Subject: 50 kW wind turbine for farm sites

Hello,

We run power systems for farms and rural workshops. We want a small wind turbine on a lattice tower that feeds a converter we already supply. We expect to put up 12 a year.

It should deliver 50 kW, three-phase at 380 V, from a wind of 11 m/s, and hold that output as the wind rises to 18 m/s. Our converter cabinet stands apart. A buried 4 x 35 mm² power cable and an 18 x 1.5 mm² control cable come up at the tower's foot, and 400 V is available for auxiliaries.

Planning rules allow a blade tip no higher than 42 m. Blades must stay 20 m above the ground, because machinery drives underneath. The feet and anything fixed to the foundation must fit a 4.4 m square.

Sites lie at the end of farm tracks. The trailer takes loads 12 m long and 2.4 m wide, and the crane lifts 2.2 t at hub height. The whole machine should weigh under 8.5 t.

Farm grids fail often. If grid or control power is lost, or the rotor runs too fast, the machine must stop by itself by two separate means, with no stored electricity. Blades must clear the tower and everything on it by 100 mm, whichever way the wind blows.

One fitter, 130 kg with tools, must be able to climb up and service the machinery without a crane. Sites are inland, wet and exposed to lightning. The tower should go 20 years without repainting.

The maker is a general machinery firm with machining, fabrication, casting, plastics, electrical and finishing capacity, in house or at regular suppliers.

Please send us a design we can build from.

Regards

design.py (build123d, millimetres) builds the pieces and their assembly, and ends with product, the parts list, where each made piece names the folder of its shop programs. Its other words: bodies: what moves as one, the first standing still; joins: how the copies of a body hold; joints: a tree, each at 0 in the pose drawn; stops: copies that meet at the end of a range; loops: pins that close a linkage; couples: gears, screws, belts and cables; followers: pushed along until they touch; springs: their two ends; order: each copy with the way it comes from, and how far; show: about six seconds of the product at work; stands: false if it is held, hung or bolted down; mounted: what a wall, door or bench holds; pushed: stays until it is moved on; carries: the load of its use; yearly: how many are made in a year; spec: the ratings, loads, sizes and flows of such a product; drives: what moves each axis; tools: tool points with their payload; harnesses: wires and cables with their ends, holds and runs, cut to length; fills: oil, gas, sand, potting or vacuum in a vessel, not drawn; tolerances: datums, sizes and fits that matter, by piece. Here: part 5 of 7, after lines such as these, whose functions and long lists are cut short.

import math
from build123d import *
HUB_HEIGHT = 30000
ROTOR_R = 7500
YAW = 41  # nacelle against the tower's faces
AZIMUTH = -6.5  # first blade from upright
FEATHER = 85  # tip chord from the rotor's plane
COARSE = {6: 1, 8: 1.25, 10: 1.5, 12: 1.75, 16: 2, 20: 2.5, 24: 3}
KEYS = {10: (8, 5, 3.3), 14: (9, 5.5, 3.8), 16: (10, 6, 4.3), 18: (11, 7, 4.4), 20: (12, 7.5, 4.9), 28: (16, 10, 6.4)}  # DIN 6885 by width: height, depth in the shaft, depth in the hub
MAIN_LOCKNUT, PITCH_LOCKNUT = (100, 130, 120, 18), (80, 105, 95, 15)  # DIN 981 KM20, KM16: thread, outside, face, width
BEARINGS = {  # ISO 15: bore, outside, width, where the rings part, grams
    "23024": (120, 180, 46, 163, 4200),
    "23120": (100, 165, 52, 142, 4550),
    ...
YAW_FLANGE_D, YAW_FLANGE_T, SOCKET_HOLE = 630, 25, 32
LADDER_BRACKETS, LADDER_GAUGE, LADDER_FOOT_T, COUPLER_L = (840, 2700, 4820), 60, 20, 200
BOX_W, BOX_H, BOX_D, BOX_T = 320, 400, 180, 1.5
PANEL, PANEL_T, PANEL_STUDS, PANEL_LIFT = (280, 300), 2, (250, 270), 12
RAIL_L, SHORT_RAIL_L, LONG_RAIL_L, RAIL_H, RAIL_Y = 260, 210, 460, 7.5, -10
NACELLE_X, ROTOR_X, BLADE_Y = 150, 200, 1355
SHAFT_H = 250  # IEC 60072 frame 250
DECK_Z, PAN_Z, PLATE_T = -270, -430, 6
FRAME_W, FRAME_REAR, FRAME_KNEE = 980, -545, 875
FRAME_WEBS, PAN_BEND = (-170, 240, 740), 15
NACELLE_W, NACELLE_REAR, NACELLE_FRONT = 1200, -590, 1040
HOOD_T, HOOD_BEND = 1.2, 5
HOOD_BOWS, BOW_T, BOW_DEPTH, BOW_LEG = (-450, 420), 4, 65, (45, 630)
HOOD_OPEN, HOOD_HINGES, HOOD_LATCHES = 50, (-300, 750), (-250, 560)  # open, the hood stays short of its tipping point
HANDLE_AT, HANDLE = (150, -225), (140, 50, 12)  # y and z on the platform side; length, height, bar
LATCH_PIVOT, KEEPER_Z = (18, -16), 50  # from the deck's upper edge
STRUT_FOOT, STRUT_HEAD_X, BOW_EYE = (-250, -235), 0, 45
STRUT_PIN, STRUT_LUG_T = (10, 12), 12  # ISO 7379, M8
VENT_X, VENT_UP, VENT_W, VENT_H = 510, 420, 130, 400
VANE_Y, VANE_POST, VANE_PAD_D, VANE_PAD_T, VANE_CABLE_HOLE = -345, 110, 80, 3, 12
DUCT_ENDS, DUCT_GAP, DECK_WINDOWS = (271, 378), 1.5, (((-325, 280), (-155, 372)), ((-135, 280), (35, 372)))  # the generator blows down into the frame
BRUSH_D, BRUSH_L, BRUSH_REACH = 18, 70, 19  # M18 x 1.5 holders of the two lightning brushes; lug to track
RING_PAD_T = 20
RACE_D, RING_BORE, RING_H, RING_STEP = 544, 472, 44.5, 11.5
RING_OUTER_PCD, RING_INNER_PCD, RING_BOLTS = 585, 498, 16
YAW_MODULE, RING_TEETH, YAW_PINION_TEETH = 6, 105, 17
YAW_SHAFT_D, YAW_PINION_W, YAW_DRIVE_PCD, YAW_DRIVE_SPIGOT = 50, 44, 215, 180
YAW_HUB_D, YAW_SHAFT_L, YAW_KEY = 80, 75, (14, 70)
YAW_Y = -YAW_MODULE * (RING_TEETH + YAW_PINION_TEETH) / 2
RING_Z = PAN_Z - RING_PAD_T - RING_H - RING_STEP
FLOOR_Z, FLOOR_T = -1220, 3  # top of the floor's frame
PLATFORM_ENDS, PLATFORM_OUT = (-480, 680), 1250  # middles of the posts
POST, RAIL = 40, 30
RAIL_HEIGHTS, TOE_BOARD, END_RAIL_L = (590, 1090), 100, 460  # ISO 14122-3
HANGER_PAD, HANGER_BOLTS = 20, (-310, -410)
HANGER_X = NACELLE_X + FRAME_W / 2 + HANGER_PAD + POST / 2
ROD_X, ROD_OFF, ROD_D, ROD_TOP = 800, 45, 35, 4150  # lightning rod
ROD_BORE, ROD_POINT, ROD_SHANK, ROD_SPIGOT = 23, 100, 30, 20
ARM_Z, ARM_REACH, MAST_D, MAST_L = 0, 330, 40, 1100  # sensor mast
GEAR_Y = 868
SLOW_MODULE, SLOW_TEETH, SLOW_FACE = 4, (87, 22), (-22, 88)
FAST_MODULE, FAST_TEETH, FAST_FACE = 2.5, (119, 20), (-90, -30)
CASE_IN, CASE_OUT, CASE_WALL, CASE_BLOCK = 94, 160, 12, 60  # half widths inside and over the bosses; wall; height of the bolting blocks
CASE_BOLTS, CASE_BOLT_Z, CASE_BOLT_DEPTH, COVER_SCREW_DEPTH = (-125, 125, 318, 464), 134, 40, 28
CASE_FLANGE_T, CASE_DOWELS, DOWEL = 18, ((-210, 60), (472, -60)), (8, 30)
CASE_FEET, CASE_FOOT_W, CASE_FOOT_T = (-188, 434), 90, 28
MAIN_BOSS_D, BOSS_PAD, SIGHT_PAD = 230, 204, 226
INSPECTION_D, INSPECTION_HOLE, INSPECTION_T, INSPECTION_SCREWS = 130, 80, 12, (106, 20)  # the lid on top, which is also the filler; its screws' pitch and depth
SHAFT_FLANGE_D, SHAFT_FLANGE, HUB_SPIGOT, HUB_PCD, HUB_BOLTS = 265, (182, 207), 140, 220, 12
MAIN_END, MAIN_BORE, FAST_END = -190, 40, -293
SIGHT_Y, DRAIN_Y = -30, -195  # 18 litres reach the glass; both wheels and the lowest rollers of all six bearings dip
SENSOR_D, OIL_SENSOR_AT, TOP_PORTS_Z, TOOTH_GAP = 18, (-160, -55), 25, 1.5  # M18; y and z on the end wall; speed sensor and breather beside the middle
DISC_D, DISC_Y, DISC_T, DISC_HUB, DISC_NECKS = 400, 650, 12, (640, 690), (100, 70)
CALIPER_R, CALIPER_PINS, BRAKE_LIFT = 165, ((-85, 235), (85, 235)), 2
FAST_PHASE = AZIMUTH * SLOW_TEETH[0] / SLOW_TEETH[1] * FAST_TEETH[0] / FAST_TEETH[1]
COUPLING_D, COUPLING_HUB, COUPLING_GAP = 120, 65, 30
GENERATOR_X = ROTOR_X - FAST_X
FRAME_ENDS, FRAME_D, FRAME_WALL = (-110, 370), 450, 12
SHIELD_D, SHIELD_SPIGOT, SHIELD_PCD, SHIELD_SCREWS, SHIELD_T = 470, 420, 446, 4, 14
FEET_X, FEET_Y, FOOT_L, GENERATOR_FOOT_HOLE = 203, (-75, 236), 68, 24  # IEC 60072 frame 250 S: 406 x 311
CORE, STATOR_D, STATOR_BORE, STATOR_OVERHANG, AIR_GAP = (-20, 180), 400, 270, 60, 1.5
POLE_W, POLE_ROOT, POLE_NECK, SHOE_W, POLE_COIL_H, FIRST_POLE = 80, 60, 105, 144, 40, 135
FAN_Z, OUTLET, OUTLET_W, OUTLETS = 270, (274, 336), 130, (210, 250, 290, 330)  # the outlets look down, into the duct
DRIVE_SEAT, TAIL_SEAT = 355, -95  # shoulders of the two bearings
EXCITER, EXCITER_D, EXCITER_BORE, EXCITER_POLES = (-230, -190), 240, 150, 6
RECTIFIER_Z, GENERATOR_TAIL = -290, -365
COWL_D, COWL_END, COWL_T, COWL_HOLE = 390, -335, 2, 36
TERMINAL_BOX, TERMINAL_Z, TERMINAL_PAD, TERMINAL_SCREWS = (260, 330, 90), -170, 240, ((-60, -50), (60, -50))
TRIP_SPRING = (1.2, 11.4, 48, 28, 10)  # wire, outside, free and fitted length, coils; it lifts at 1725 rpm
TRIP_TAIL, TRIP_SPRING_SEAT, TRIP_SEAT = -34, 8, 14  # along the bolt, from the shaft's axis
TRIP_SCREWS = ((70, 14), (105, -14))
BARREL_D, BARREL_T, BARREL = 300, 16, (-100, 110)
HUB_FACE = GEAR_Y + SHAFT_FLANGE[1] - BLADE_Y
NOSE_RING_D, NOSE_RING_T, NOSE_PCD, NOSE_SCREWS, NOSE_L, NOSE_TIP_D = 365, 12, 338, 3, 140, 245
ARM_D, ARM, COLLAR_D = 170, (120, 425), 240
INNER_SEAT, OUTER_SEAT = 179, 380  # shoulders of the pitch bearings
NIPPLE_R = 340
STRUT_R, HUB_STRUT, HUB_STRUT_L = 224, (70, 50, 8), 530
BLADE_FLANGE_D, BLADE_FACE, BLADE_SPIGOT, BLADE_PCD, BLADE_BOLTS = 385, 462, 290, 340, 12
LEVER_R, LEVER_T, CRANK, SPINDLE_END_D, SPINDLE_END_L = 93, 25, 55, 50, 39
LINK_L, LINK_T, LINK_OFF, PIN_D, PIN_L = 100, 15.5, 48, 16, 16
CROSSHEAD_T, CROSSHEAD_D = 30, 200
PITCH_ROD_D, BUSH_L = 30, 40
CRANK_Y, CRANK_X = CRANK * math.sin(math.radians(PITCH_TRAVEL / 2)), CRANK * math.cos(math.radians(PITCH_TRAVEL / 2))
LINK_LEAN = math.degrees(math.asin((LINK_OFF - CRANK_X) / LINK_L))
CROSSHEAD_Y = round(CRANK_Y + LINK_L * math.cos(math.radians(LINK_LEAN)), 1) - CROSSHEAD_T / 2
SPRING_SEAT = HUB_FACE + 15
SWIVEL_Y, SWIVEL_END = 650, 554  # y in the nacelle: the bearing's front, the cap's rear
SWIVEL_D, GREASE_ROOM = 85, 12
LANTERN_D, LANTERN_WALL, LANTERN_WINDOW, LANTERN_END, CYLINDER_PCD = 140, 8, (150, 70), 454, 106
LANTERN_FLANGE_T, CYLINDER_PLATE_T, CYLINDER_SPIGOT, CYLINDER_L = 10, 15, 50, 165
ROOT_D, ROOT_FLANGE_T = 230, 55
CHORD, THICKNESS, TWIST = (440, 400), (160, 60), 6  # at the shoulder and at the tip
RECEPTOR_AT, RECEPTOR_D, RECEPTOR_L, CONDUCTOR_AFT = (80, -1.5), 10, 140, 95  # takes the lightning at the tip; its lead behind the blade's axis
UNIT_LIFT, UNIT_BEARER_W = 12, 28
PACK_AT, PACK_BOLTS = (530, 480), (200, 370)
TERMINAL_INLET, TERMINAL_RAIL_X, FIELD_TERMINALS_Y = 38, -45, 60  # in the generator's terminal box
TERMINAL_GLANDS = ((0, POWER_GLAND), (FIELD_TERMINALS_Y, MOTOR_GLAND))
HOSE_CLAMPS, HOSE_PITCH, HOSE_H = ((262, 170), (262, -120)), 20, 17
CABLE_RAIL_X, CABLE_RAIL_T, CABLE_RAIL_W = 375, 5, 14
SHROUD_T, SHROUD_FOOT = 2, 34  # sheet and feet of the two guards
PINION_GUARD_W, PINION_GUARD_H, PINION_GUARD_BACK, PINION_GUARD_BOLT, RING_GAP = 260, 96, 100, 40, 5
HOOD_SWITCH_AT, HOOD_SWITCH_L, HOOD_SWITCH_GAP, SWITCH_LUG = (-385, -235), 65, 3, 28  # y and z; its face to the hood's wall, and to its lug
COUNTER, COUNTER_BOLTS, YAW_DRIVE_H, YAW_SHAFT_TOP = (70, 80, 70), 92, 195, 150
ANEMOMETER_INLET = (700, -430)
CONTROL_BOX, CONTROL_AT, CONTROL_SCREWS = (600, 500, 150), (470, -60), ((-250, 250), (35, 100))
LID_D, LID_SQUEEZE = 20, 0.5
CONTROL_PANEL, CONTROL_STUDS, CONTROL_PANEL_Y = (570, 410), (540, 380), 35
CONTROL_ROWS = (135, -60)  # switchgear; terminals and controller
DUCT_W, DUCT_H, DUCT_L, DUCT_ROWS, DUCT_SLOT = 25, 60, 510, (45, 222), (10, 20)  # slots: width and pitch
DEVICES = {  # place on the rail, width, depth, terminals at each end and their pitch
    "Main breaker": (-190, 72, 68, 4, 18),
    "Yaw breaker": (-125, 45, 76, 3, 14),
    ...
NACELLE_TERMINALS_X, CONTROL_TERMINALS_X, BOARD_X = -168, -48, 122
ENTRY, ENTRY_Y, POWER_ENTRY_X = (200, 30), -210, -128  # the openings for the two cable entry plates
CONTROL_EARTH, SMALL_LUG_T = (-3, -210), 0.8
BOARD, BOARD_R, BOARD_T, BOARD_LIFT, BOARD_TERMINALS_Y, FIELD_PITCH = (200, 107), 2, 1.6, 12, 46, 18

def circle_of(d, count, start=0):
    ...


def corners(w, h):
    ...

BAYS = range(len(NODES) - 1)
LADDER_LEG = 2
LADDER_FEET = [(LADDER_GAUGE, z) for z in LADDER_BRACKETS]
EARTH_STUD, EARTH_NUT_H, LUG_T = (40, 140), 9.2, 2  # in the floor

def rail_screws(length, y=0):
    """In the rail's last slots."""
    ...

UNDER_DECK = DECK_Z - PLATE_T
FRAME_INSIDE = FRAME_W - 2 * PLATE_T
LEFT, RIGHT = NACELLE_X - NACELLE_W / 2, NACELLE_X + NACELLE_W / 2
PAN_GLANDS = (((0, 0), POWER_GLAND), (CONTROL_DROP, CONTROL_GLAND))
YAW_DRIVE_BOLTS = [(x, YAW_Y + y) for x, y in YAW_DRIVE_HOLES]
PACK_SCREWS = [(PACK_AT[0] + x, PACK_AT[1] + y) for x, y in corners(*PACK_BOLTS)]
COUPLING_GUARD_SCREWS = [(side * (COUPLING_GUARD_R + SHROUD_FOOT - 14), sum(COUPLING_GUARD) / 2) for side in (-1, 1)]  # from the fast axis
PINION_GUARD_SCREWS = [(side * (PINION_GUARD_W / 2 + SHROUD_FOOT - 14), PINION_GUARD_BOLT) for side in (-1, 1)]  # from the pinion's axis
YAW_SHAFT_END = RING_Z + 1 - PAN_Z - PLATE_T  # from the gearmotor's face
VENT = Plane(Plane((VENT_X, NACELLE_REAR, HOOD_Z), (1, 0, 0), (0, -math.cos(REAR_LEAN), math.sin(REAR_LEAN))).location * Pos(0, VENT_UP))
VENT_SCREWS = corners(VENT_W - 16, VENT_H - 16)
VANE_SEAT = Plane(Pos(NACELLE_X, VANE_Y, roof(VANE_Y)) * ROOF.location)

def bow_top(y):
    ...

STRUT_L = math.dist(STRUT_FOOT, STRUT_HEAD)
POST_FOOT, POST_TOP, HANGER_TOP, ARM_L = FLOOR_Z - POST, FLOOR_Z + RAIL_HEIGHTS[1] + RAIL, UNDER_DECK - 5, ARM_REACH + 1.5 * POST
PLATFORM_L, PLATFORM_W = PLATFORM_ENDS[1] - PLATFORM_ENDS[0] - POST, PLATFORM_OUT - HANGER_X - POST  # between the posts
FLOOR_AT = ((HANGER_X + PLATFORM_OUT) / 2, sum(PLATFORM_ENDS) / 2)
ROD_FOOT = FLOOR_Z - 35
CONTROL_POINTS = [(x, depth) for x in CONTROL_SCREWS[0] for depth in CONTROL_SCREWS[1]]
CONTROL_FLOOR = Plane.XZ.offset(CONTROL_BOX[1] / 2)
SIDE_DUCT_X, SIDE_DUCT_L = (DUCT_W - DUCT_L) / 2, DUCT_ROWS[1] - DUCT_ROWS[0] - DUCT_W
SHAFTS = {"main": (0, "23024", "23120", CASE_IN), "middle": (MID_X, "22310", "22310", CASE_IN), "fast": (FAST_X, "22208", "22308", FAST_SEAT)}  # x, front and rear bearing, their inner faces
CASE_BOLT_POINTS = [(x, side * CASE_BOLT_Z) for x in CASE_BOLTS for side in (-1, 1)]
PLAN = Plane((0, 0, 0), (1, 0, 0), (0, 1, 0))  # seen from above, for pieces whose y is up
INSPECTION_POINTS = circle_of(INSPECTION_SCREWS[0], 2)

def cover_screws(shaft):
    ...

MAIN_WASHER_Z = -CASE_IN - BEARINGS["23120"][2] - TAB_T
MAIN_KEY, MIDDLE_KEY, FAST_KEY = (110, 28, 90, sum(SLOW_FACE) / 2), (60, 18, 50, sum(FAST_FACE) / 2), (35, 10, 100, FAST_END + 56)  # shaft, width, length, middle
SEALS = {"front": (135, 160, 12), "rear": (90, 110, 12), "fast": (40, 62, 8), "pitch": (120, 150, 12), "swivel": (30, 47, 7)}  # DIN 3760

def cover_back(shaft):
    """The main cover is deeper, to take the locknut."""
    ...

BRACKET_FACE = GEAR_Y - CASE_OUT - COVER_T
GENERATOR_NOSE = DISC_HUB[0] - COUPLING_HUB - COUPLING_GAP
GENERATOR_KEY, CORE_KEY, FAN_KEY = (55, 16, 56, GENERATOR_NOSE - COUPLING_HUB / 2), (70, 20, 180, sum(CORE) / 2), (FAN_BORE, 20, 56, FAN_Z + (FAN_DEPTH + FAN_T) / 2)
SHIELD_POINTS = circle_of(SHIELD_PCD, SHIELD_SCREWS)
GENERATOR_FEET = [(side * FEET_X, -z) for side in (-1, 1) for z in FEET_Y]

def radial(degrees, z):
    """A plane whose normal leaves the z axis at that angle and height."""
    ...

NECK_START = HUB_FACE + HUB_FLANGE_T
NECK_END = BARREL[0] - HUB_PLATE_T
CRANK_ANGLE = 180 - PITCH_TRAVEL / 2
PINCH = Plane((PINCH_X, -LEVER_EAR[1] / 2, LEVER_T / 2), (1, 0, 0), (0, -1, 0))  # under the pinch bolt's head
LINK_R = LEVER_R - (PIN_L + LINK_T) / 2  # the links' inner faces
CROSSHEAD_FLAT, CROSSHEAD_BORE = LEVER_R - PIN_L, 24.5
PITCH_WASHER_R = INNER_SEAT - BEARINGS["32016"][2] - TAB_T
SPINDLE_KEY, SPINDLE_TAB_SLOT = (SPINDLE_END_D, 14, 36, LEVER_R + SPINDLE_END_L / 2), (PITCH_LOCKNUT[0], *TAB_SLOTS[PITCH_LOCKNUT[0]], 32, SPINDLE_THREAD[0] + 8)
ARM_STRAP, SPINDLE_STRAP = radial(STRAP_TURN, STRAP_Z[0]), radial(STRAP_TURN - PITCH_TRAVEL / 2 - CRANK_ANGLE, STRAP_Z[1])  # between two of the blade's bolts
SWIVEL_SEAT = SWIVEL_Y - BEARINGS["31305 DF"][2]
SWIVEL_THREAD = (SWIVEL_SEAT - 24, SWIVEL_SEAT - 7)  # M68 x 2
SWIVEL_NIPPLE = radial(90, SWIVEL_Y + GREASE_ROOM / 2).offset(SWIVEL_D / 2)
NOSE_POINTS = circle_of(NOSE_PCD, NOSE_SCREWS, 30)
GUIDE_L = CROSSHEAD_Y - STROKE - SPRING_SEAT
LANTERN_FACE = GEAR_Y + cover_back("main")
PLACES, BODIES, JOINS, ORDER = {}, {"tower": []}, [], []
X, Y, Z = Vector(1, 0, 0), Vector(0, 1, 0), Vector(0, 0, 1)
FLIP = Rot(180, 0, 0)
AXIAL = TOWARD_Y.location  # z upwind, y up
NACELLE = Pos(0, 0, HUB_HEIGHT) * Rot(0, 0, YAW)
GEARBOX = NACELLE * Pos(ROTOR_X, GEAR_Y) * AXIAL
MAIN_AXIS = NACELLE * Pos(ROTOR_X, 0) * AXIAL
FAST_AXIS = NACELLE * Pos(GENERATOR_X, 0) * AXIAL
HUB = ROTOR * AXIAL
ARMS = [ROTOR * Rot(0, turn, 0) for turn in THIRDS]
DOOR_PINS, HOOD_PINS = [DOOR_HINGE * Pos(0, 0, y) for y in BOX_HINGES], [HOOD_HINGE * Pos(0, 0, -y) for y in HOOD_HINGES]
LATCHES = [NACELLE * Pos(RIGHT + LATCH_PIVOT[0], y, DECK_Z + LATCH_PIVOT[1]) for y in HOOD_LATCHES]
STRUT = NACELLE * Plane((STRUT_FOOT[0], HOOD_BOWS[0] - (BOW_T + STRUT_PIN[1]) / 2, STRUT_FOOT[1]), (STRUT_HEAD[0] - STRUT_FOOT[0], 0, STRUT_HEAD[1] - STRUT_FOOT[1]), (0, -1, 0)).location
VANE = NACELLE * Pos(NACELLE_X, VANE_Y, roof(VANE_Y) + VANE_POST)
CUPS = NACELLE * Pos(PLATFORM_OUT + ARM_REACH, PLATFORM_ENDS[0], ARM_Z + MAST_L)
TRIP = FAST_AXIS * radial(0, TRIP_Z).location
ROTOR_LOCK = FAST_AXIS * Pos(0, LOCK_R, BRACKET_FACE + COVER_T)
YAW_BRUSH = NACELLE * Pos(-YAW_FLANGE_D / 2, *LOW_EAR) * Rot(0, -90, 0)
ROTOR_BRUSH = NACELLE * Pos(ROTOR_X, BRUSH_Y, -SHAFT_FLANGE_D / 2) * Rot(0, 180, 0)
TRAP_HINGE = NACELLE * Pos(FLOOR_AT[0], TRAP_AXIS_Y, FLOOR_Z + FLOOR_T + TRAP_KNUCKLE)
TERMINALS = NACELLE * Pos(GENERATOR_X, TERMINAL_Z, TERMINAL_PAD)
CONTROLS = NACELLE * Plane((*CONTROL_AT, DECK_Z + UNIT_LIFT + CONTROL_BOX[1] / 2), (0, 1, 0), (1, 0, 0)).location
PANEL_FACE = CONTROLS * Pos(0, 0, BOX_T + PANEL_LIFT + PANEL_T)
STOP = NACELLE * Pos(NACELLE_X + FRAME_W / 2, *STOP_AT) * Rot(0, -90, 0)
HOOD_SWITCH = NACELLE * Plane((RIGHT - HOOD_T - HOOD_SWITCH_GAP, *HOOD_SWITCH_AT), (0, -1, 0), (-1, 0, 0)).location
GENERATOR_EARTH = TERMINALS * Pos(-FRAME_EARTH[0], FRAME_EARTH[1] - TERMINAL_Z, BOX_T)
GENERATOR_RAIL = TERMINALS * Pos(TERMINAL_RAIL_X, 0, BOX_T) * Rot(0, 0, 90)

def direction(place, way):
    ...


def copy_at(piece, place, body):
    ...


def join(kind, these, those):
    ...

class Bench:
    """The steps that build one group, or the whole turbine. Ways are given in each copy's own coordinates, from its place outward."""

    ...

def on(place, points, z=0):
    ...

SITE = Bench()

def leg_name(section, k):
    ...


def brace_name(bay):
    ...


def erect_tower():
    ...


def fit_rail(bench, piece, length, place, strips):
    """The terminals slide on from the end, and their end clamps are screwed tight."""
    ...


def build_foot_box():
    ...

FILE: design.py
def weld_frame():
    frame = Bench("frame", "nacelle")
    pan = frame.fit("Frame pan", NACELLE)
    sides = frame.fit("Frame side", NACELLE * Pos(NACELLE_X - FRAME_W / 2, 0), Z * 200) + frame.fit("Frame side for button", NACELLE * Pos(NACELLE_X + FRAME_INSIDE / 2, 0), Z * 200)
    webs = frame.fit("Frame web", [NACELLE * Pos(NACELLE_X, y, PAN_Z + PLATE_T) for y in FRAME_WEBS], Z * 200)
    join("weld", sides + webs + frame.fit("Ring pad", NACELLE * Pos(0, 0, PAN_Z - RING_PAD_T), Z * -100), pan)
    join("weld", frame.fit("Hanger pad", [NACELLE * Pos(NACELLE_X + FRAME_W / 2, y) for y in PLATFORM_ENDS], X * 100), sides[1:])
    deck = frame.fit("Deck", NACELLE, Z * 100)
    join("weld", webs + deck, sides)
    join("weld", webs + pan, deck)
    join("weld", frame.fit("Gearbox bearer", [NACELLE * Pos(ROTOR_X - x, GEAR_Y, DECK_Z) for x in CASE_FEET], Z * 100), deck)
    join("weld", frame.fit("Generator bearer", [NACELLE * Pos(GENERATOR_X, y, DECK_Z) for y in FEET_Y], Z * 100), deck)
    join("weld", frame.fit("Control bearer", NACELLE * Pos(CONTROL_AT[0] + sum(CONTROL_SCREWS[1]) / 2, CONTROL_AT[1], DECK_Z), Z * 100), deck)
    join("weld", frame.fit("Pack bearer", NACELLE * Pos(*PACK_AT, DECK_Z), Z * 100), deck)
    pad = frame.fit("Hinge pad", NACELLE * Pos(LEFT, 0, UNDER_DECK), X * -100)
    join("weld", pad, deck + frame.fit("Hinge pin half", HOOD_PINS, X * -50))
    for k, latch in enumerate(LATCHES):
        join("weld", frame.unit([("Latch base", latch, "nacelle"), ("Latch hook", latch, f"latch {k + 1}")], X * 100)[:1], deck)
    join("weld", frame.fit("Strut lug", NACELLE * Pos(STRUT_FOOT[0], HOOD_BOWS[0] + (STRUT_LUG_T - BOW_T) / 2, STRUT_FOOT[1]), Z * 100), deck)
    duct = frame.fit("Air duct", NACELLE * Pos(GENERATOR_X, 0), Z * 100)
    front = frame.fit("Duct front", NACELLE * Pos(GENERATOR_X, DUCT_ENDS[1]), Z * 300)
    join("weld", duct + front, deck)
    join("weld", duct, front)
    join("weld", frame.fit("Hose clamp", on(NACELLE, HOSE_CLAMPS, DECK_Z), Z * 100), deck)
    join("weld", frame.fit("Cable rail", NACELLE * Pos(CABLE_RAIL_X, 0), Z * 100), deck)
    join("weld", frame.fit("Switch lug", HOOD_SWITCH * Pos(0, 0, SWITCH_LUG), Y * 100), deck)
    apron = frame.fit("Shaft apron", NACELLE * Pos(ROTOR_X, NACELLE_FRONT), Y * 100)
    join("weld", apron, deck + frame.fit("Brush lug", ROTOR_BRUSH * Pos(0, 0, BRUSH_REACH), Y * 100))
    return frame


def fit_yaw_gear(bench):
    drive = NACELLE * Pos(0, YAW_Y, PAN_Z + PLATE_T)
    shaft = drive * Rot(0, 0, (YAW - 90) * (1 + RING_TEETH / YAW_PINION_TEETH) - YAW)  # as it has rolled round the ring
    _, spindle = bench.unit([("Yaw gearmotor", drive, "nacelle"), ("Yaw shaft", shaft, "yaw pinion")], Z * 400)
    bench.bolts(12, 45, [place * FLIP for place in on(NACELLE, YAW_DRIVE_BOLTS, PAN_Z - RING_PAD_T)])
    inner = NACELLE * Pos(0, 0, RING_Z + RING_STEP)
    bench.unit([("Slewing inner ring", inner, "nacelle"), ("Slewing outer ring", Pos(0, 0, HUB_HEIGHT + RING_Z), "tower")], Z * -150)
    bench.bolts(12, 60, [place * FLIP for place in on(inner, circle_of(RING_INNER_PCD, RING_BOLTS))])
    end = shaft * Pos(0, 0, YAW_SHAFT_END)
    key(bench, YAW_SHAFT_D, *YAW_KEY, end * Pos(0, 0, YAW_SHAFT_L / 2), "yaw pinion", [Z * -100])
    join("press", bench.fit("Yaw pinion", end, Z * -100, body="yaw pinion"), [spindle])
    bench.fit("Pinion washer", end * FLIP, Z * 50, body="yaw pinion")
    bench.bolts(10, 25, [end * FLIP * Pos(0, 0, 6)], body="yaw pinion")
    counter = drive * Pos(0, 0, YAW_DRIVE_H)
    bench.unit([("Twist counter", counter, "nacelle"), ("Counter shaft", shaft * Pos(0, 0, YAW_DRIVE_H), "yaw pinion")], Z * 100)
    bench.bolts(6, 12, on(counter, circle_of(COUNTER_BOLTS, 2), 4))
    under = NACELLE * Pos(0, YAW_Y, PAN_Z)
    bench.fit("Pinion guard", under * Pos(0, 0, -PINION_GUARD_H) * Rot(0, 0, 90), Z * -4.5, X * -200)
    bench.bolts(6, 8, [place * FLIP for place in on(under, PINION_GUARD_SCREWS, -SHROUD_T)])
    for at, thread in PAN_GLANDS:
        bench.fit(f"Grip gland M{thread}", NACELLE * Pos(*at, PAN_Z) * FLIP, Z * 20)


def key(bench, d, width, length, place, body=None, way=()):
    return bench.fit(f"Key {width}x{length}", place * Pos(d / 2 - KEYS[width][1], 0), X * (8 if way else 20), *way, body=body)


def build_gearbox():
    axes = {shaft: GEARBOX * Pos(x, 0) for shaft, (x, *_) in SHAFTS.items()}
    main, middle, fast = Bench("main shaft", "rotor"), Bench("middle shaft", "middle shaft"), Bench("fast shaft", "fast shaft")

    def at(shaft, z):
        return axes[shaft] * Pos(0, 0, z)

    def bearing(bench, shaft, copy, front, way):
        number, seat = SHAFTS[shaft][1 if front else 2], SHAFTS[shaft][3]
        inner, _ = bench.bearing(number, at(shaft, seat if front else -seat - BEARINGS[number][2]), way, bench.body, "nacelle")
        join("press", [inner], copy)

    shaft = main.fit("Main shaft", axes["main"] * Rot(0, 0, AZIMUTH))
    cover = Bench("main front cover", "nacelle")
    join("press", cover.fit("Main front cover", axes["main"]), cover.fit("Front seal", at("main", CASE_OUT - SEALS["front"][2]), Z * 30))
    main.take(cover, GEARBOX, Z * -400)
    bearing(main, "main", shaft, True, Z * -400)
    key(main, *MAIN_KEY[:3], at("main", MAIN_KEY[3]) * Rot(0, 0, AZIMUTH))
    join("press", main.fit("Slow wheel", at("main", SLOW_FACE[0]) * Rot(0, 0, AZIMUTH), Z * -400), shaft)
    main.fit("Rear spacer", at("main", -CASE_IN), Z * -200)
    bearing(main, "main", shaft, False, Z * -200)
    main.fit("Main tab washer", at("main", MAIN_WASHER_Z) * Rot(0, 0, AZIMUTH), Z * -100)
    main.fit("Main locknut", at("main", MAIN_WASHER_Z - MAIN_LOCKNUT[3]) * Rot(0, 0, AZIMUTH), Z * -100)
    join("press", main.fit("Rod bush", at("main", MAIN_END), Z * -60), shaft)

    turn = -AZIMUTH * SLOW_TEETH[0] / SLOW_TEETH[1]
    shaft = middle.fit("Middle shaft", axes["middle"] * Rot(0, 0, turn))
    key(middle, *MIDDLE_KEY[:3], at("middle", MIDDLE_KEY[3]) * Rot(0, 0, turn))
    join("press", middle.fit("Fast wheel", at("middle", FAST_FACE[1]) * Rot(0, 0, turn) * FLIP, Z * 150), shaft)
    bearing(middle, "middle", shaft, False, Z * -100)
    bearing(middle, "middle", shaft, True, Z * 100)

    shaft = fast.fit("Fast shaft", axes["fast"] * FAST_TURN)
    bearing(fast, "fast", shaft, False, Z * -250)
    bearing(fast, "fast", shaft, True, Z * 100)

    train = Bench("gear train")
    train.take(main, GEARBOX)
    for group in (middle, fast):
        train.take(group, GEARBOX, X * 200)
    box = Bench("gearbox", "nacelle")
    join("press", box.fit("Lower case", GEARBOX), box.fit("Case dowel", on(GEARBOX * PLAN.location, CASE_DOWELS, -CASE_FLANGE_T), Z * 30))
    box.take(train, GEARBOX, Y * 400)
    box.fit("Middle front cover", axes["middle"], Y * 200)
    box.fit("Fast front cover", axes["fast"], Y * 200)
    box.fit("Upper case", GEARBOX, Y * 300)
    box.bolts(16, 90, on(GEARBOX * PLAN.location, CASE_BOLT_POINTS, CASE_BLOCK))
    join("press", box.fit("Main rear cover", axes["main"], Z * -100), box.fit("Rear seal", at("main", cover_back("main")), Z * -50))
    box.fit("Middle rear cover", axes["middle"], Z * -100)
    arm = Bench("brake bracket", "nacelle")
    bracket = arm.fit("Brake bracket", axes["fast"])
    arm.unit([("Rotor lock", ROTOR_LOCK, "nacelle"), ("Rotor lock pin", ROTOR_LOCK, "rotor lock")], Z * 60)
    box.take(arm, GEARBOX, Z * -200)
    join("press", bracket, box.fit("Fast seal", at("fast", cover_back("fast")), Z * -150))
    box.bolts(10, 35, [place * FLIP for shaft in ("middle", "fast") for place in on(axes[shaft], cover_screws(shaft), cover_back(shaft))])
    top = GEARBOX * PLAN.location * Pos(0, 0, BOSS_PAD)
    box.fit("Inspection lid", top, Z * 50)
    box.bolts(8, 25, on(top, INSPECTION_POINTS, INSPECTION_T))
    for piece, side in (("Breather", 1), ("Speed sensor", -1)):
        box.fit(piece, top * Pos(0, side * TOP_PORTS_Z, INSPECTION_T), Z * 50)
    for piece, spot in (("Sight glass", (-SIGHT_PAD, SIGHT_Y, 0)), ("Drain plug", (-BOSS_PAD, DRAIN_Y, 0)), ("Oil sensor", (-BOSS_PAD, *OIL_SENSOR_AT))):
        box.fit(piece, GEARBOX * Pos(*spot) * Rot(0, -90, 0), Z * 50)
    key(box, *FAST_KEY[:3], at("fast", FAST_KEY[3]) * FAST_TURN, "fast shaft")
    join("press", box.fit("Brake disc", SPIN, Z * -150, body="fast shaft"), shaft)
    join("press", box.fit("Gearbox coupling hub", SPIN * Pos(0, 0, DISC_HUB[0] - COUPLING_HUB) * FLIP, Z * 100, body="fast shaft"), shaft)
    return box


FAST_TURN = Rot(0, 0, FAST_PHASE)
SPIN = FAST_AXIS * FAST_TURN

def build_generator():
    def at(z):
        return FAST_AXIS * Pos(0, 0, z)

    stator = Bench("stator", "nacelle")
    stator_core = stator.fit("Stator core", at(CORE[0]))
    winding = stator.fit("Stator winding", at(CORE[0]), in_place="wound")
    join("glue", winding, stator_core + stator.fit("Thermistor", at(CORE[0] - STATOR_OVERHANG) * Rot(0, 0, 96) * Pos(156, 0) * FLIP, Z * 20))

    rotor = Bench("pole wheel", "fast shaft")
    shaft = rotor.fit("Generator shaft", SPIN)
    for *sizes, z in (CORE_KEY, FAN_KEY):
        key(rotor, *sizes, at(z) * FAST_TURN)
    poles = rotor.fit("Rotor core", at(CORE[0]) * FAST_TURN, Z * -600)
    coils = [SPIN * radial(FIRST_POLE + 90 * k, sum(CORE) / 2).location * Pos(0, 0, POLE_NECK - POLE_COIL_H) for k in range(4)]
    join("glue", rotor.fit("Field coil", coils, in_place="wound"), poles)
    fan = rotor.fit("Fan", at(FAN_Z) * FAST_TURN, Z * 300)
    drive = rotor.bearing("6312", at(DRIVE_SEAT), Z * 250, "fast shaft", "nacelle")
    tail = rotor.bearing("6310", at(TAIL_SEAT - BEARINGS["6310"][2]), Z * -300, "fast shaft", "nacelle")
    join("press", poles + fan + drive[:1] + tail[:1], shaft)

    field = Bench("exciter field", "nacelle")
    field_core = field.fit("Exciter stator", at(EXCITER[0]))
    join("glue", field.fit("Exciter coil", [FAST_AXIS * radial(360 * k / EXCITER_POLES, sum(EXCITER) / 2).location * Pos(0, 0, 81) for k in range(EXCITER_POLES)], in_place="wound"), field_core)
    armature = Bench("exciter armature", "fast shaft")
    armature_core = armature.fit("Exciter rotor", at(EXCITER[0]))
    join("glue", armature.fit("Exciter winding", at(EXCITER[0]), in_place="wound"), armature_core)

    cowl = Bench("cowl", "nacelle")
    cowl.fit("Exciter cowl", at(FRAME_ENDS[0] - SHIELD_T) * Rot(0, 180, 0))
    cowl.unit([("Trip valve", FAST_AXIS, "nacelle"), ("Trip plunger", TRIP, "trip plunger")], Z * -50)
    cowl.bolts(6, 12, on(FAST_AXIS, TRIP_SCREWS, COWL_END + COWL_T))
    trip = Bench("trip", "fast shaft")
    carrier = trip.fit("Trip carrier", FAST_AXIS)
    trip.fit("Trip bolt", TRIP, Z * 100, body="trip bolt")
    seat = TRIP * Pos(0, 0, TRIP_SPRING_SEAT - TRIP_SPRING[3])
    trip.fit("Trip spring", seat, Z * -60)
    trip.fit("Nut M8", seat * FLIP, Z * 40, body="trip bolt")

    bench = Bench("generator", "nacelle")
    join("press", stator_core, bench.fit("Generator frame", FAST_AXIS))
    bench.take(stator, FAST_AXIS, Z * 500)
    bench.take(rotor, FAST_AXIS, Z * 800)
    join("press", drive[1:], bench.fit("Drive shield", at(FRAME_ENDS[1]), Z * 250))
    bench.bolts(10, 30, on(FAST_AXIS, SHIELD_POINTS, FRAME_ENDS[1] + SHIELD_T))
    bench.fit("Wave spring", at(TAIL_SEAT - BEARINGS["6310"][2]) * FLIP, Z * 300)
    join("press", field_core, bench.fit("Tail shield", at(FRAME_ENDS[0]) * FLIP, Z * 300))
    bench.take(field, FAST_AXIS, Z * -250)
    bench.take(armature, FAST_AXIS, Z * -250)
    join("press", armature_core + carrier + bench.fit("Rectifier", at(RECTIFIER_Z), Z * -150, body="fast shaft"), shaft)
    bench.take(cowl, FAST_AXIS, Z * -300)
    bench.bolts(10, 30, [place * FLIP for place in on(FAST_AXIS, SHIELD_POINTS, FRAME_ENDS[0] - SHIELD_T - COWL_T)])
    bench.take(trip, FAST_AXIS, Z * -100)
    bench.fit("Terminal box", TERMINALS, Z * 100)
    bench.bolts(8, 12, on(TERMINALS, [(x, z - TERMINAL_Z) for x, z in TERMINAL_SCREWS], BOX_T))
    bench.bolts(8, 16, [GENERATOR_EARTH * Pos(0, 0, LUG_T)])
    for y, thread in TERMINAL_GLANDS:
        bench.gland(thread, TERMINALS * Plane.YZ.location * Pos(y, TERMINAL_INLET, TERMINAL_BOX[0] / 2), BOX_T)
    strips = {"Power terminals": GENERATOR_RAIL * Pos(0, 0, RAIL_H), "Field terminals": GENERATOR_RAIL * Pos(FIELD_TERMINALS_Y, 0, RAIL_H)}
    fit_rail(bench, "Short DIN rail", SHORT_RAIL_L, GENERATOR_RAIL, strips)
    key(bench, *GENERATOR_KEY[:3], at(GENERATOR_KEY[3]) * FAST_TURN, "fast shaft")
    join("press", bench.fit("Generator coupling hub", at(GENERATOR_NOSE) * FAST_TURN, Z * 100, body="fast shaft"), shaft)
    bench.fit("Coupling spider", at(GENERATOR_NOSE) * FAST_TURN, Z * 50, body="fast shaft")
    return bench


def lid(bench, piece, place, box):
    bench.fit(piece, place * Pos(0, 0, box[2] + 2 * BOX_T) * FLIP, Z * -50)
    bench.fit("Sheet screw", [place * radial(side, box[2] - LID_D / 2).location * Pos(0, 0, box[0] / 2 + BOX_T) for side in (0, 180)], Z * 20)


def build_hub():
    def at(z):
        return HUB * Pos(0, 0, z)

    hub = Bench("hub", "rotor")
    barrel = hub.fit("Hub barrel", HUB)
    arms = hub.fit("Hub arm", ARMS, Z * 100)
    plate = hub.fit("Hub plate", at(NECK_END), Z * -100)
    neck = hub.fit("Hub neck", at(NECK_START), Z * -100)
    gussets = hub.fit("Hub gusset", ARMS, Y * -300)
    flange = hub.fit("Hub flange", at(HUB_FACE), Z * -100)
    join("weld", arms + plate + hub.fit("Nose ring", at(BARREL[1]), Z * 100), barrel)
    join("weld", neck, plate + flange)
    for k, arm in enumerate(ARMS):
        join("weld", [gussets[k]], [arms[k]] + neck + plate + flange)
        join("weld", hub.fit("Hub strut", arm * Rot(0, 60, 0) * Pos(0, 0, STRUT_R), Z * 300), [arms[k], arms[(k + 1) % 3]])
    for k, arm in enumerate(ARMS):
        blade, link, crank = f"blade {k + 1}", f"link {k + 1}", arm * Rot(0, 0, CRANK_ANGLE)
        outer = hub.bearing("32020", arm * Pos(0, 0, OUTER_SEAT), Z * 100, blade, "rotor")
        seal = hub.fit("Pitch seal", arm * Pos(0, 0, ARM[1] - SEALS["pitch"][2]), Z * 50)
        hub.bolts(8, 16, [arm * ARM_STRAP.location * Pos(0, 0, COLLAR_D / 2 + LUG_T)])
        spindle = hub.fit("Blade spindle", crank, Z * 400, body=blade)
        hub.bolts(8, 16, [crank * SPINDLE_STRAP.location * Pos(0, 0, BLADE_FLANGE_D / 2 + LUG_T)], body=blade)
        inner = hub.unit([(f"Bearing 32016 {ring}", arm * Pos(0, 0, INNER_SEAT - BEARINGS["32016"][2]), body) for ring, body in (("inner", blade), ("outer", "rotor"))], Z * -110, Y * 300)
        join("press", outer[1:] + inner[1:] + seal, [arms[k]])
        join("press", outer[:1] + inner[:1], spindle)
        hub.fit("Pitch tab washer", crank * Pos(0, 0, PITCH_WASHER_R), Z * -80, (Y * 300).rotate(Axis.Z, -CRANK_ANGLE), body=blade)
        hub.fit("Pitch locknut", crank * Pos(0, 0, PITCH_WASHER_R - PITCH_LOCKNUT[3]), Z * -80, (Y * 300).rotate(Axis.Z, -CRANK_ANGLE), body=blade)
        hub.fit("Grease nipple", arm * AXIAL * Pos(0, NIPPLE_R, ARM_D / 2), Z * 20)
        key(hub, *SPINDLE_KEY[:3], crank * Pos(0, 0, SPINDLE_KEY[3]), blade, [Z * -40, (Y * 300).rotate(Axis.Z, -CRANK_ANGLE)])
        lever = Bench(f"lever {k + 1}", blade)
        eye = lever.fit("Pitch lever", crank * Pos(0, 0, LEVER_R))
        lever.fit("Pitch link", arm * Pos(-CRANK_X, CRANK_Y, LINK_R) * Rot(0, 0, 90 + LINK_LEAN), Z * -30, body=link)
        lever.fit("Link pin", arm * Pos(-CRANK_X, CRANK_Y, LEVER_R) * FLIP, Z * 50)
        lever.bolts(12, 60, [crank * Pos(0, 0, LEVER_R) * PINCH.location])
        hub.take(lever, arm, Z * -28, Y * 300)
        join("clamp", eye, spindle)
    return hub


def fit_pitch_gear(bench):
    seat = MAIN_AXIS * Pos(0, 0, SWIVEL_SEAT)
    guide = Bench("spring guide", "rotor")
    mandrel = guide.fit("Spring guide", HUB * Pos(0, 0, SPRING_SEAT))
    join("press", guide.fit("Rod bush", HUB * Pos(0, 0, SPRING_SEAT + GUIDE_L - BUSH_L), Z * 60) + ["Main shaft-1"], mandrel)
    bench.take(guide, HUB, Z * 500)
    rod = Bench("pitch rod", "crosshead")
    stem = rod.fit("Pitch rod", MAIN_AXIS)
    swivel = Bench("swivel housing", "piston")
    housing = swivel.fit("Swivel housing", MAIN_AXIS)
    join("press", swivel.fit("Swivel seal", MAIN_AXIS * Pos(0, 0, SWIVEL_Y + GREASE_ROOM), Z * 30), housing)
    swivel.fit("Grease nipple", MAIN_AXIS * SWIVEL_NIPPLE.location, Z * 20)
    rod.take(swivel, MAIN_AXIS, Z * -100)
    inner, outer = rod.bearing("31305 DF", seat, Z * -100, "crosshead", "piston")
    join("press", [inner], stem)
    join("press", [outer], housing)
    rod.fit("Nut M24", seat * FLIP, Z * 50)
    rod.fit("Swivel cap", MAIN_AXIS, Z * -60, body="piston")
    bench.take(rod, MAIN_AXIS, Z * -1500)
    lantern = Bench("lantern", "nacelle")
    tube = lantern.fit("Lantern", MAIN_AXIS)
    join("weld", tube, lantern.fit("Lantern flange", MAIN_AXIS * Pos(0, 0, LANTERN_FACE - LANTERN_FLANGE_T), Z * 50) + lantern.fit("Cylinder plate", MAIN_AXIS * Pos(0, 0, LANTERN_END), Z * -50))
    bench.take(lantern, MAIN_AXIS, Z * -150, Y * 500)
    bench.bolts(10, 45, [place * FLIP for place in on(MAIN_AXIS, cover_screws("main"), LANTERN_FACE - LANTERN_FLANGE_T)])
    face = MAIN_AXIS * Pos(0, 0, LANTERN_END)
    bench.unit([("Pitch cylinder", face, "nacelle"), ("Pitch piston", face, "piston")], Z * -150, Y * 500)
    bench.bolts(10, 30, [place * FLIP for place in on(face, circle_of(CYLINDER_PCD, 4, 45), -16)])
    bench.fit("Feather spring", HUB * Pos(0, 0, SPRING_SEAT), Z * 600, body="rotor")
    bench.fit("Crosshead", HUB * Pos(0, 0, CROSSHEAD_Y), Z * 200, body="crosshead")
    bench.fit("Nut M24", HUB * Pos(0, 0, CROSSHEAD_Y + CROSSHEAD_T), Z * 120, body="crosshead")
    bench.fit("Link pin", [arm * Pos(-LINK_OFF, CROSSHEAD_Y + CROSSHEAD_T / 2, CROSSHEAD_FLAT) for arm in ARMS], Z * 38, body="crosshead")
    nose = HUB * Pos(0, 0, BARREL[1] + NOSE_RING_T)
    bench.fit("Nose cap", nose, Z * 200, body="rotor")
    bench.bolts(8, 12, on(nose, NOSE_POINTS, COWL_T), body="rotor")


def hanger_bolts(y):
    return [NACELLE * Pos(HANGER_X + POST / 2, y, z) * Rot(0, 90, 0) for z in HANGER_BOLTS]


def weld_platform():
    bench = Bench("platform", "nacelle")
    rear, front = PLATFORM_ENDS
    levels = [FLOOR_Z - POST / 2] + [FLOOR_Z + height for height in RAIL_HEIGHTS]

    def across(y, z, length=PLATFORM_W):
        return NACELLE * Pos(PLATFORM_OUT - POST / 2 - length, y, z) * Rot(0, 90, 0)

    def along(x, z):
        return NACELLE * Pos(x, rear + POST / 2, z) * Rot(-90, 0, 0)

    def end(y, post, out):
        hanger = bench.fit("Hanger", NACELLE * Pos(HANGER_X, y, POST_FOOT), Y * out)
        rungs = bench.fit("Short sill", across(y, levels[0]), Y * out) + bench.fit("Short rail", across(y, levels[1]), Y * out)
        outer = bench.fit(post, NACELLE * Pos(PLATFORM_OUT, y, POST_FOOT), Y * out)
        join("weld", rungs, hanger + outer)
        join("weld", bench.fit("End rail", across(y, levels[2], END_RAIL_L), Y * out), outer)
        return hanger, outer, rungs

    hanger, post, rungs = end(rear, "Mast post", -100)
    sills = bench.fit("Long sill", [along(x, levels[0]) for x in (HANGER_X, PLATFORM_OUT)], Z * 100)
    floor = bench.fit("Floor plate", NACELLE * Pos(*FLOOR_AT, FLOOR_Z), Y * 1300)
    door = bench.fit("Trapdoor", NACELLE * Pos(FLOOR_AT[0], 0, FLOOR_Z + FLOOR_T), Z * 200, body="trapdoor")
    leaves = bench.unit([("Floor hinge leaf", TRAP_HINGE, "nacelle"), ("Trapdoor hinge leaf", TRAP_HINGE, "trapdoor")], Z * 200)
    JOINS.extend([leaf, plate, "weld"] for leaf, plate in zip(leaves, floor + door))
    rails = bench.fit("Long rail", [along(HANGER_X, levels[1]), *(along(PLATFORM_OUT, z) for z in levels[1:])], Z * 100)
    far_hanger, far_post, _ = end(front, "Corner post", 100)
    join("weld", sills[:1] + rails[:1], hanger + far_hanger)
    join("weld", sills[1:] + rails[1:], post + far_post)
    join("weld", floor, sills)
    arm = bench.fit("Mast arm", NACELLE * Pos(PLATFORM_OUT - POST / 2, rear, ARM_Z - POST / 2) * Rot(0, 90, 0), X * -100)
    join("weld", arm, post + bench.fit("Sensor mast", CUPS * Pos(0, 0, -MAST_L), Z * 100))
    foot = NACELLE * Pos(ROD_X, rear - ROD_OFF)
    lugs = bench.fit("Rod lug", [foot * Pos(0, 0, z) for z in (FLOOR_Z, levels[1] + RAIL / 2)], Y * -100)
    rod = bench.fit("Lightning rod", foot * Pos(0, 0, ROD_FOOT), Z * 800)
    for lug, rail in zip(lugs, rungs):
        join("weld", [lug], [rail] + rod)
    join("weld", bench.fit("Rod point", foot * Pos(0, 0, ROD_TOP - ROD_POINT), Z * 50), rod)
    start = PLACES["Mast arm"][0]
    join("press", bench.fit("Post plug", [start * FLIP, start * Pos(0, 0, ARM_L)], Z * 60), arm)
    join("press", bench.fit("Post plug", NACELLE * Pos(PLATFORM_OUT, front, POST_TOP), Z * 60), far_post)
    return bench


def fit_hood():
    """On the tower, once the slings are off the nacelle's lifting eyes. The gas strut goes in strapped to its shut length, and the strap is cut last."""
    bench, hood = Bench(body="nacelle"), Bench("hood", "hood")
    wrapper = hood.fit("Hood wrapper", NACELLE)
    bows = hood.fit("Hood bow", [NACELLE * Pos(NACELLE_X, y, bow_top(y)) for y in HOOD_BOWS], Z * -800)
    sides = hood.fit("Hood side", [NACELLE * Pos(x, 0) for x in (LEFT, RIGHT - HOOD_T)], Z * -800)
    pad = hood.fit("Vane pad", NACELLE * VANE_SEAT.location, Z * 50)
    post = hood.fit("Vane post", VANE * Pos(0, 0, -VANE_POST), Z * 50)
    join("weld", bows + sides + pad, wrapper)
    join("weld", post, pad)
    join("weld", hood.fit("Keeper", [NACELLE * Pos(RIGHT, y, DECK_Z + KEEPER_Z) for y in HOOD_LATCHES], X * 50), sides[1:])
    join("weld", hood.fit("Hood handle", NACELLE * Pos(RIGHT, *HANDLE_AT), X * 50), sides[1:])
    join("weld", hood.fit("Hinge socket half", HOOD_PINS, X * -50), sides[:1])
    join("snap", hood.fit("Roof bush", NACELLE * VANE_SEAT.location, Z * -50), pad)
    join("clamp", hood.unit([("Vane body", VANE, "hood"), ("Vane", VANE, "vane")], Z * 50)[:1], post)
    join("glue", bench.fit("Hood seal", NACELLE * Pos(0, 0, DECK_Z), Z * 800), ["Deck-1"])
    bench.unit([("Strut rod", STRUT, "strut rod"), ("Strut tube", STRUT * Pos(STRUT_L, 0), "strut tube")], X * 300)
    bench.fit("Strut pin", STRUT * Pos(0, 0, -STRUT_PIN[1] / 2), Z * 30)
    bench.take(hood, NACELLE, Z * 800, aside={f"Latch hook-{k}": direction(NACELLE, X * 30) for k in (1, 2)})  # the hooks stand open
    bench.fit("Hinge pin", HOOD_PINS, Z * 55)
    eye = STRUT * Pos(STRUT_L, 0, -STRUT_PIN[1] / 2)
    for piece, place, off in (("Strut pin", eye, Y * -26), ("Nut M8", eye * Pos(0, 0, -BOW_T) * FLIP, Y * 15)):
        bench.step([copy_at(piece, place, "hood")], NACELLE, [off, X * (VENT_X - STRUT_HEAD_X), Z * -250, Y * -400])  # through the vent
    bench.fit("Vent grille", NACELLE * VENT.location, Z * 50, body="hood")
    bench.fit("Sheet screw", on(NACELLE * VENT.location, VENT_SCREWS, 2), Z * 20, body="hood")


def build_control_panel():
    """The switchgear slides onto its rails from their ends."""
    bench = Bench("control panel", "nacelle")
    panel = bench.fit("Control panel", PANEL_FACE * Pos(0, CONTROL_PANEL_Y, -PANEL_T))
    rows = {name: x for name, (x, *_) in DEVICES.items()}, {"Nacelle terminals": NACELLE_TERMINALS_X, "Control terminals": CONTROL_TERMINALS_X, "Board carrier": BOARD_X}
    for y, row in zip(CONTROL_ROWS, rows):
        rail = bench.fit("Long DIN rail", PANEL_FACE * Pos(0, y), Z * 50)
        bench.fit("Sheet screw", on(PANEL_FACE, rail_screws(LONG_RAIL_L, y), 1), Z * 50)
        for piece, x in row.items():
            join("clamp", bench.fit(piece, PANEL_FACE * Pos(x, y, RAIL_H), X * (LONG_RAIL_L + 20)), rail)
    join("snap", bench.fit("Controller", PANEL_FACE * Pos(BOARD_X, CONTROL_ROWS[1], RAIL_H + BOARD_LIFT), Z * 50), ["Board carrier-1"])
    join("glue", bench.fit("Wiring duct", [PANEL_FACE * Pos(0, y) for y in DUCT_ROWS], Z * 150), panel)
    join("glue", bench.fit("Side duct", PANEL_FACE * Pos(SIDE_DUCT_X, sum(DUCT_ROWS) / 2) * Rot(0, 0, 90), Z * 150), panel)
    return bench


def fit_controls(bench):
    bench.fit("Hood switch", HOOD_SWITCH, Z * 50)
    bench.fit("Switch nut", HOOD_SWITCH * Pos(0, 0, SWITCH_LUG + PLATE_T), Z * 60)
    bench.fit("Sensor gland", NACELLE * Pos(*ANEMOMETER_INLET, UNDER_DECK) * FLIP, Z * 20)
    shell, studs = Bench("control box", "nacelle"), [(x, CONTROL_PANEL_Y + y) for x, y in corners(*CONTROL_STUDS)]
    box = shell.fit("Control box", CONTROLS)
    join("weld", shell.fit("Panel stud", on(CONTROLS, [*studs, CONTROL_EARTH], BOX_T), Z * 200), box)
    bench.take(shell, CONTROLS, Y * 700)
    bench.bolts(8, 12, [place * FLIP for place in on(CONTROLS * CONTROL_FLOOR.location, CONTROL_POINTS, -BOX_T)])
    bench.bolts(6, 10, on(CONTROLS, [CONTROL_EARTH], BOX_T + PANEL_LIFT + SMALL_LUG_T))
    for piece, x in (("Power entry", POWER_ENTRY_X), ("Signal entry", BOARD_X)):
        join("snap", bench.fit(piece, CONTROLS * Pos(x, ENTRY_Y), Z * -30), box)
    bench.take(build_control_panel(), CONTROLS, Z * 200)
    bench.bolts(6, 12, on(PANEL_FACE, studs))
    join("glue", bench.fit("Lid gasket", CONTROLS * Pos(0, 0, CONTROL_BOX[2]), Z * 50), box)


def build_nacelle():
    bench = Bench("nacelle", "nacelle")
    bench.take(weld_frame(), NACELLE)
    bench.unit([("Stop switch", STOP, "nacelle"), ("Stop button", STOP, "stop button")], Z * -80)
    bench.fit("Panel nut", STOP * Pos(0, 0, PLATE_T), Z * 60, Vector(0, -60, 200), X * 200)
    fit_yaw_gear(bench)
    bench.take(build_gearbox(), NACELLE, Z * 500)
    for x, side in zip(CASE_FEET, (-1, 1)):
        bench.bolts(20, 50, on(GEARBOX * PLAN.location, [(x, -CASE_BOLT_Z), (x, CASE_BOLT_Z)], CASE_FOOT_T - SHAFT_H), way=[X * side * 600])
    bench.take(build_generator(), NACELLE, Y * -35, Z * 700)
    for foot in GENERATOR_FEET:
        bench.bolts(20, 50, on(FAST_AXIS * PLAN.location, [foot], CASE_FOOT_T - SHAFT_H), way=[X * math.copysign(70, foot[0]), Z * 700])
    bench.fit("Coupling guard", FAST_AXIS, Y * 600)
    bench.bolts(6, 8, on(NACELLE * Pos(GENERATOR_X, 0), COUPLING_GUARD_SCREWS, DECK_Z + SHROUD_T))
    bench.unit([("Caliper", FAST_AXIS, "caliper"), ("Brake piston", FAST_AXIS * Pos(0, CALIPER_R, DISC_Y), "brake piston")], Y * 300)
    bench.fit("Guide pin", [pin * FLIP for pin in on(FAST_AXIS, CALIPER_PINS, BRACKET_FACE)], Z * 105)
    bench.fit("Lightning brush", ROTOR_BRUSH, Z * 40)
    bench.take(build_hub(), HUB, Z * 100)
    bench.bolts(16, 45, [HUB * Rot(0, 0, 360 * (k + 0.5) / HUB_BOLTS) * Pos(HUB_PCD / 2, 0, NECK_START) for k in range(HUB_BOLTS)], body="rotor", way=[X * 400])
    fit_pitch_gear(bench)
    bench.fit("Power pack", NACELLE * Pos(*PACK_AT, DECK_Z + UNIT_LIFT), Z * 700)
    bench.bolts(8, 16, on(NACELLE, PACK_SCREWS, DECK_Z + UNIT_LIFT + 5))
    bench.take(weld_platform(), NACELLE, X * 500)
    bench.bolts(12, 55, [bolt for y in PLATFORM_ENDS for bolt in hanger_bolts(y)])
    join("clamp", bench.unit([("Anemometer body", CUPS, "nacelle"), ("Cups", CUPS, "cups")], Z * 50)[:1], ["Sensor mast-1"])
    fit_controls(bench)
    lid(bench, "Terminal lid", TERMINALS, TERMINAL_BOX)
    lid(bench, "Control lid", CONTROLS, CONTROL_BOX)
    SITE.take(bench, NACELLE, Z * 1500)
    SITE.bolts(12, 45, [place * FLIP for place in on(Pos(0, 0, HUB_HEIGHT + RING_Z - YAW_FLANGE_T), circle_of(RING_OUTER_PCD, RING_BOLTS, 180 / RING_BOLTS))])
    SITE.fit("Lightning brush", YAW_BRUSH, Z * 40, body="nacelle")


def fit_blades():
    for k, arm in enumerate(ARMS):
        place, blade = arm * Rot(0, 0, -FEATHER), Bench(f"blade {k + 1}", f"blade {k + 1}")
        out_of_mould = (Y * 300).rotate(Axis.Z, -TWIST)
        suction = blade.fit("Inner suction shell", place) + blade.fit("Outer suction shell", place, Y * -300)
        root = blade.fit("Blade root", place, out_of_mould)
        spar = Bench(f"spar {k + 1}", blade.body)
        spars = spar.fit("Inner spar", place) + spar.fit("Outer spar", place, X.rotate(Axis.Z, -TWIST / 2) * -200)
        blade.take(spar, place, Y * 300)
        tip = blade.fit("Blade tip", place, Z * 100)
        receptor = blade.fit("Receptor", place * Pos(*RECEPTOR_AT, ROTOR_R), Z * 200)
        pressure = blade.fit("Inner pressure shell", place, out_of_mould) + blade.fit("Outer pressure shell", place, Y * 300)
        for shells in (suction, pressure):
            join("glue", root + spars[:1] + shells[1:], shells[:1])
            join("glue", spars, shells[1:])
        JOINS.extend([a, b, "glue"] for a, b in (*zip(suction, pressure), spars))
        join("glue", tip, suction[1:] + pressure[1:] + spars[1:] + receptor)
        SITE.take(blade, place, Z * 300)
        SITE.bolts(16, 80, on(place, circle_of(BLADE_PCD, BLADE_BOLTS), BLADE_FACE + ROOT_FLANGE_T), body=blade.body)


erect_tower()
build_foot_box()
build_nacelle()
fit_hood()
fit_blades()


# ================================================================ what each piece is
ZINC, GREY, HOOD_BLUE, WHITE, MACHINE_BLUE = "zinc steel", "#6b737b paint", "#a5e0f0 paint", "white paint", "#33587f paint"


def made(material, finish, *names, **words):
    return {name: {"folder": name.lower().replace(" ", "_"), "material": material, "finish": finish, **words} for name in names}


def bought(what, material, finish, grams, **words):
    """grams: by piece, for the parts of one unit."""
    return {name: {"bought": what, "material": material, "finish": finish, "grams": g, **words} for name, g in grams.items()}


def threads(male, d, pitch, points, span):
    return [{"male": male, "d": d, "pitch": pitch, "from": [x, y, span[0]], "to": [x, y, span[1]]} for x, y in points]


AXIS = [(0, 0)]
LADDER_THREADS = [{"male": False, "d": 16, "pitch": COARSE[16], "from": [x, 0, z], "to": [x, -LADDER_FOOT_T, z]} for x, z in LADDER_FEET]
BEARING_KINDS = {"2": "spherical roller bearing", "32": "tapered roller bearing", "31": "matched pair, tapered roller bearing", "6": "deep groove ball bearing"}
BEARING_SUFFIXES = {"6312": "-2Z C4", "6310": "-2Z C3"}  # shielded and greased for life; both rings of the 6312 are tight
PIECES = {
    **made("structural steel S355", ZINC, *(leg_name(section, k) for section in range(3) for k in (0, LADDER_LEG)), *(brace_name(bay) for bay in (-1, *BAYS))),
    **made("structural steel S355", ZINC, "Splice angle", "Brace spacer", "Foot plate", "Shoe plate", "Shoe lug", "Girdle plate", "Girdle side", "Girdle cross", "Cable plate"),
    **made("structural steel S355", ZINC, "Head plate", "Tower neck", "Neck rib", "Yaw flange", "Lightning rod", "Hanger"),
    **made("structural steel S355", GREY, "Frame web", "Deck", "Ring pad", "Hanger pad", "Gearbox bearer", "Generator bearer", "Control bearer", "Pack bearer"),
    **made("structural steel S355", GREY, "Hinge pad", "Strut lug", "Switch lug", "Brush lug", "Cable rail"),
    **made("steel DC01", GREY, "Air duct", "Duct front"),
    **made("structural steel S355", HOOD_BLUE, "Frame pan", "Frame side", "Frame side for button", "Shaft apron"),
    **made("steel DC01", HOOD_BLUE, "Hood wrapper", "Hood side", "Pinion guard"),
    **made("steel DC01", "yellow paint", "Coupling guard"),
    **made("FR4", "green plastic", "Controller"),
    **made("mild steel S235", HOOD_BLUE, "Hood bow", "Vane pad", "Vane post"),
    **made("mild steel S235", ZINC, "Corner post", "Mast post", "Mast arm", "Long sill", "Short sill", "Long rail", "Short rail", "End rail", "Floor plate", "Trapdoor"),
    **made("mild steel S235", ZINC, "Rod lug", "Rod point", "Sensor mast"),
    **made("stainless steel 304", "stainless steel", "Keeper", "Receptor"),
    **made("steel DC01", WHITE, "Foot box", "Box door", "Control box", "Control lid"),
    **made("mild steel S235", WHITE, "Box base", "Box post", "Panel stud"),
    **made("galvanised steel DX51D", ZINC, "Box panel", "Control panel"),
    **made("cast iron GJL-300", MACHINE_BLUE, "Lower case", "Upper case", "Generator frame", "Drive shield", "Tail shield"),
    **made("cast iron GJL-300", "cast iron", "Brake disc"),
    **made("structural steel S355", MACHINE_BLUE, "Main front cover", "Middle front cover", "Fast front cover", "Main rear cover", "Middle rear cover", "Brake bracket"),
    **made("structural steel S355", MACHINE_BLUE, "Inspection lid", "Lantern", "Lantern flange", "Cylinder plate"),
    # the flanks are ground after hardening, to ISO 1328 grade 6; they are hobbed here at that finished size
    **made("case-hardening steel 20MnCr5", "steel", "Slow wheel", "Fast wheel", "Middle shaft", "Fast shaft"),
    **made("alloy steel 42CrMo4", "steel", "Main shaft", "Yaw pinion", "Pitch rod"),
    **made("alloy steel 42CrMo4", WHITE, "Blade spindle"),
    **made("steel C45", "steel", "Rear spacer", "Generator shaft", "Pitch lever", "Crosshead", "Spring guide", "Trip carrier", "Trip bolt"),
    **made("steel C45", ZINC, "Pinion washer"),
    **made("steel C45", "steel", "Swivel housing", threads=threads(False, 68, 2, AXIS, SWIVEL_THREAD)),
    **made("steel C45", "steel", "Swivel cap", threads=threads(True, 68, 2, AXIS, SWIVEL_THREAD) + threads(False, 20, 1.5, AXIS, (SWIVEL_END, SWIVEL_END + 26))),
    **made("bronze CuSn12", "bronze", "Rod bush"),
    **made("bronze CuAl10", "bronze", "Pitch link"),
    **made("spring steel", "blackened steel", "Feather spring", "Trip spring"),
    **made("electrical steel M400-50A", "steel", "Stator core", "Rotor core", "Exciter stator", "Exciter rotor"),
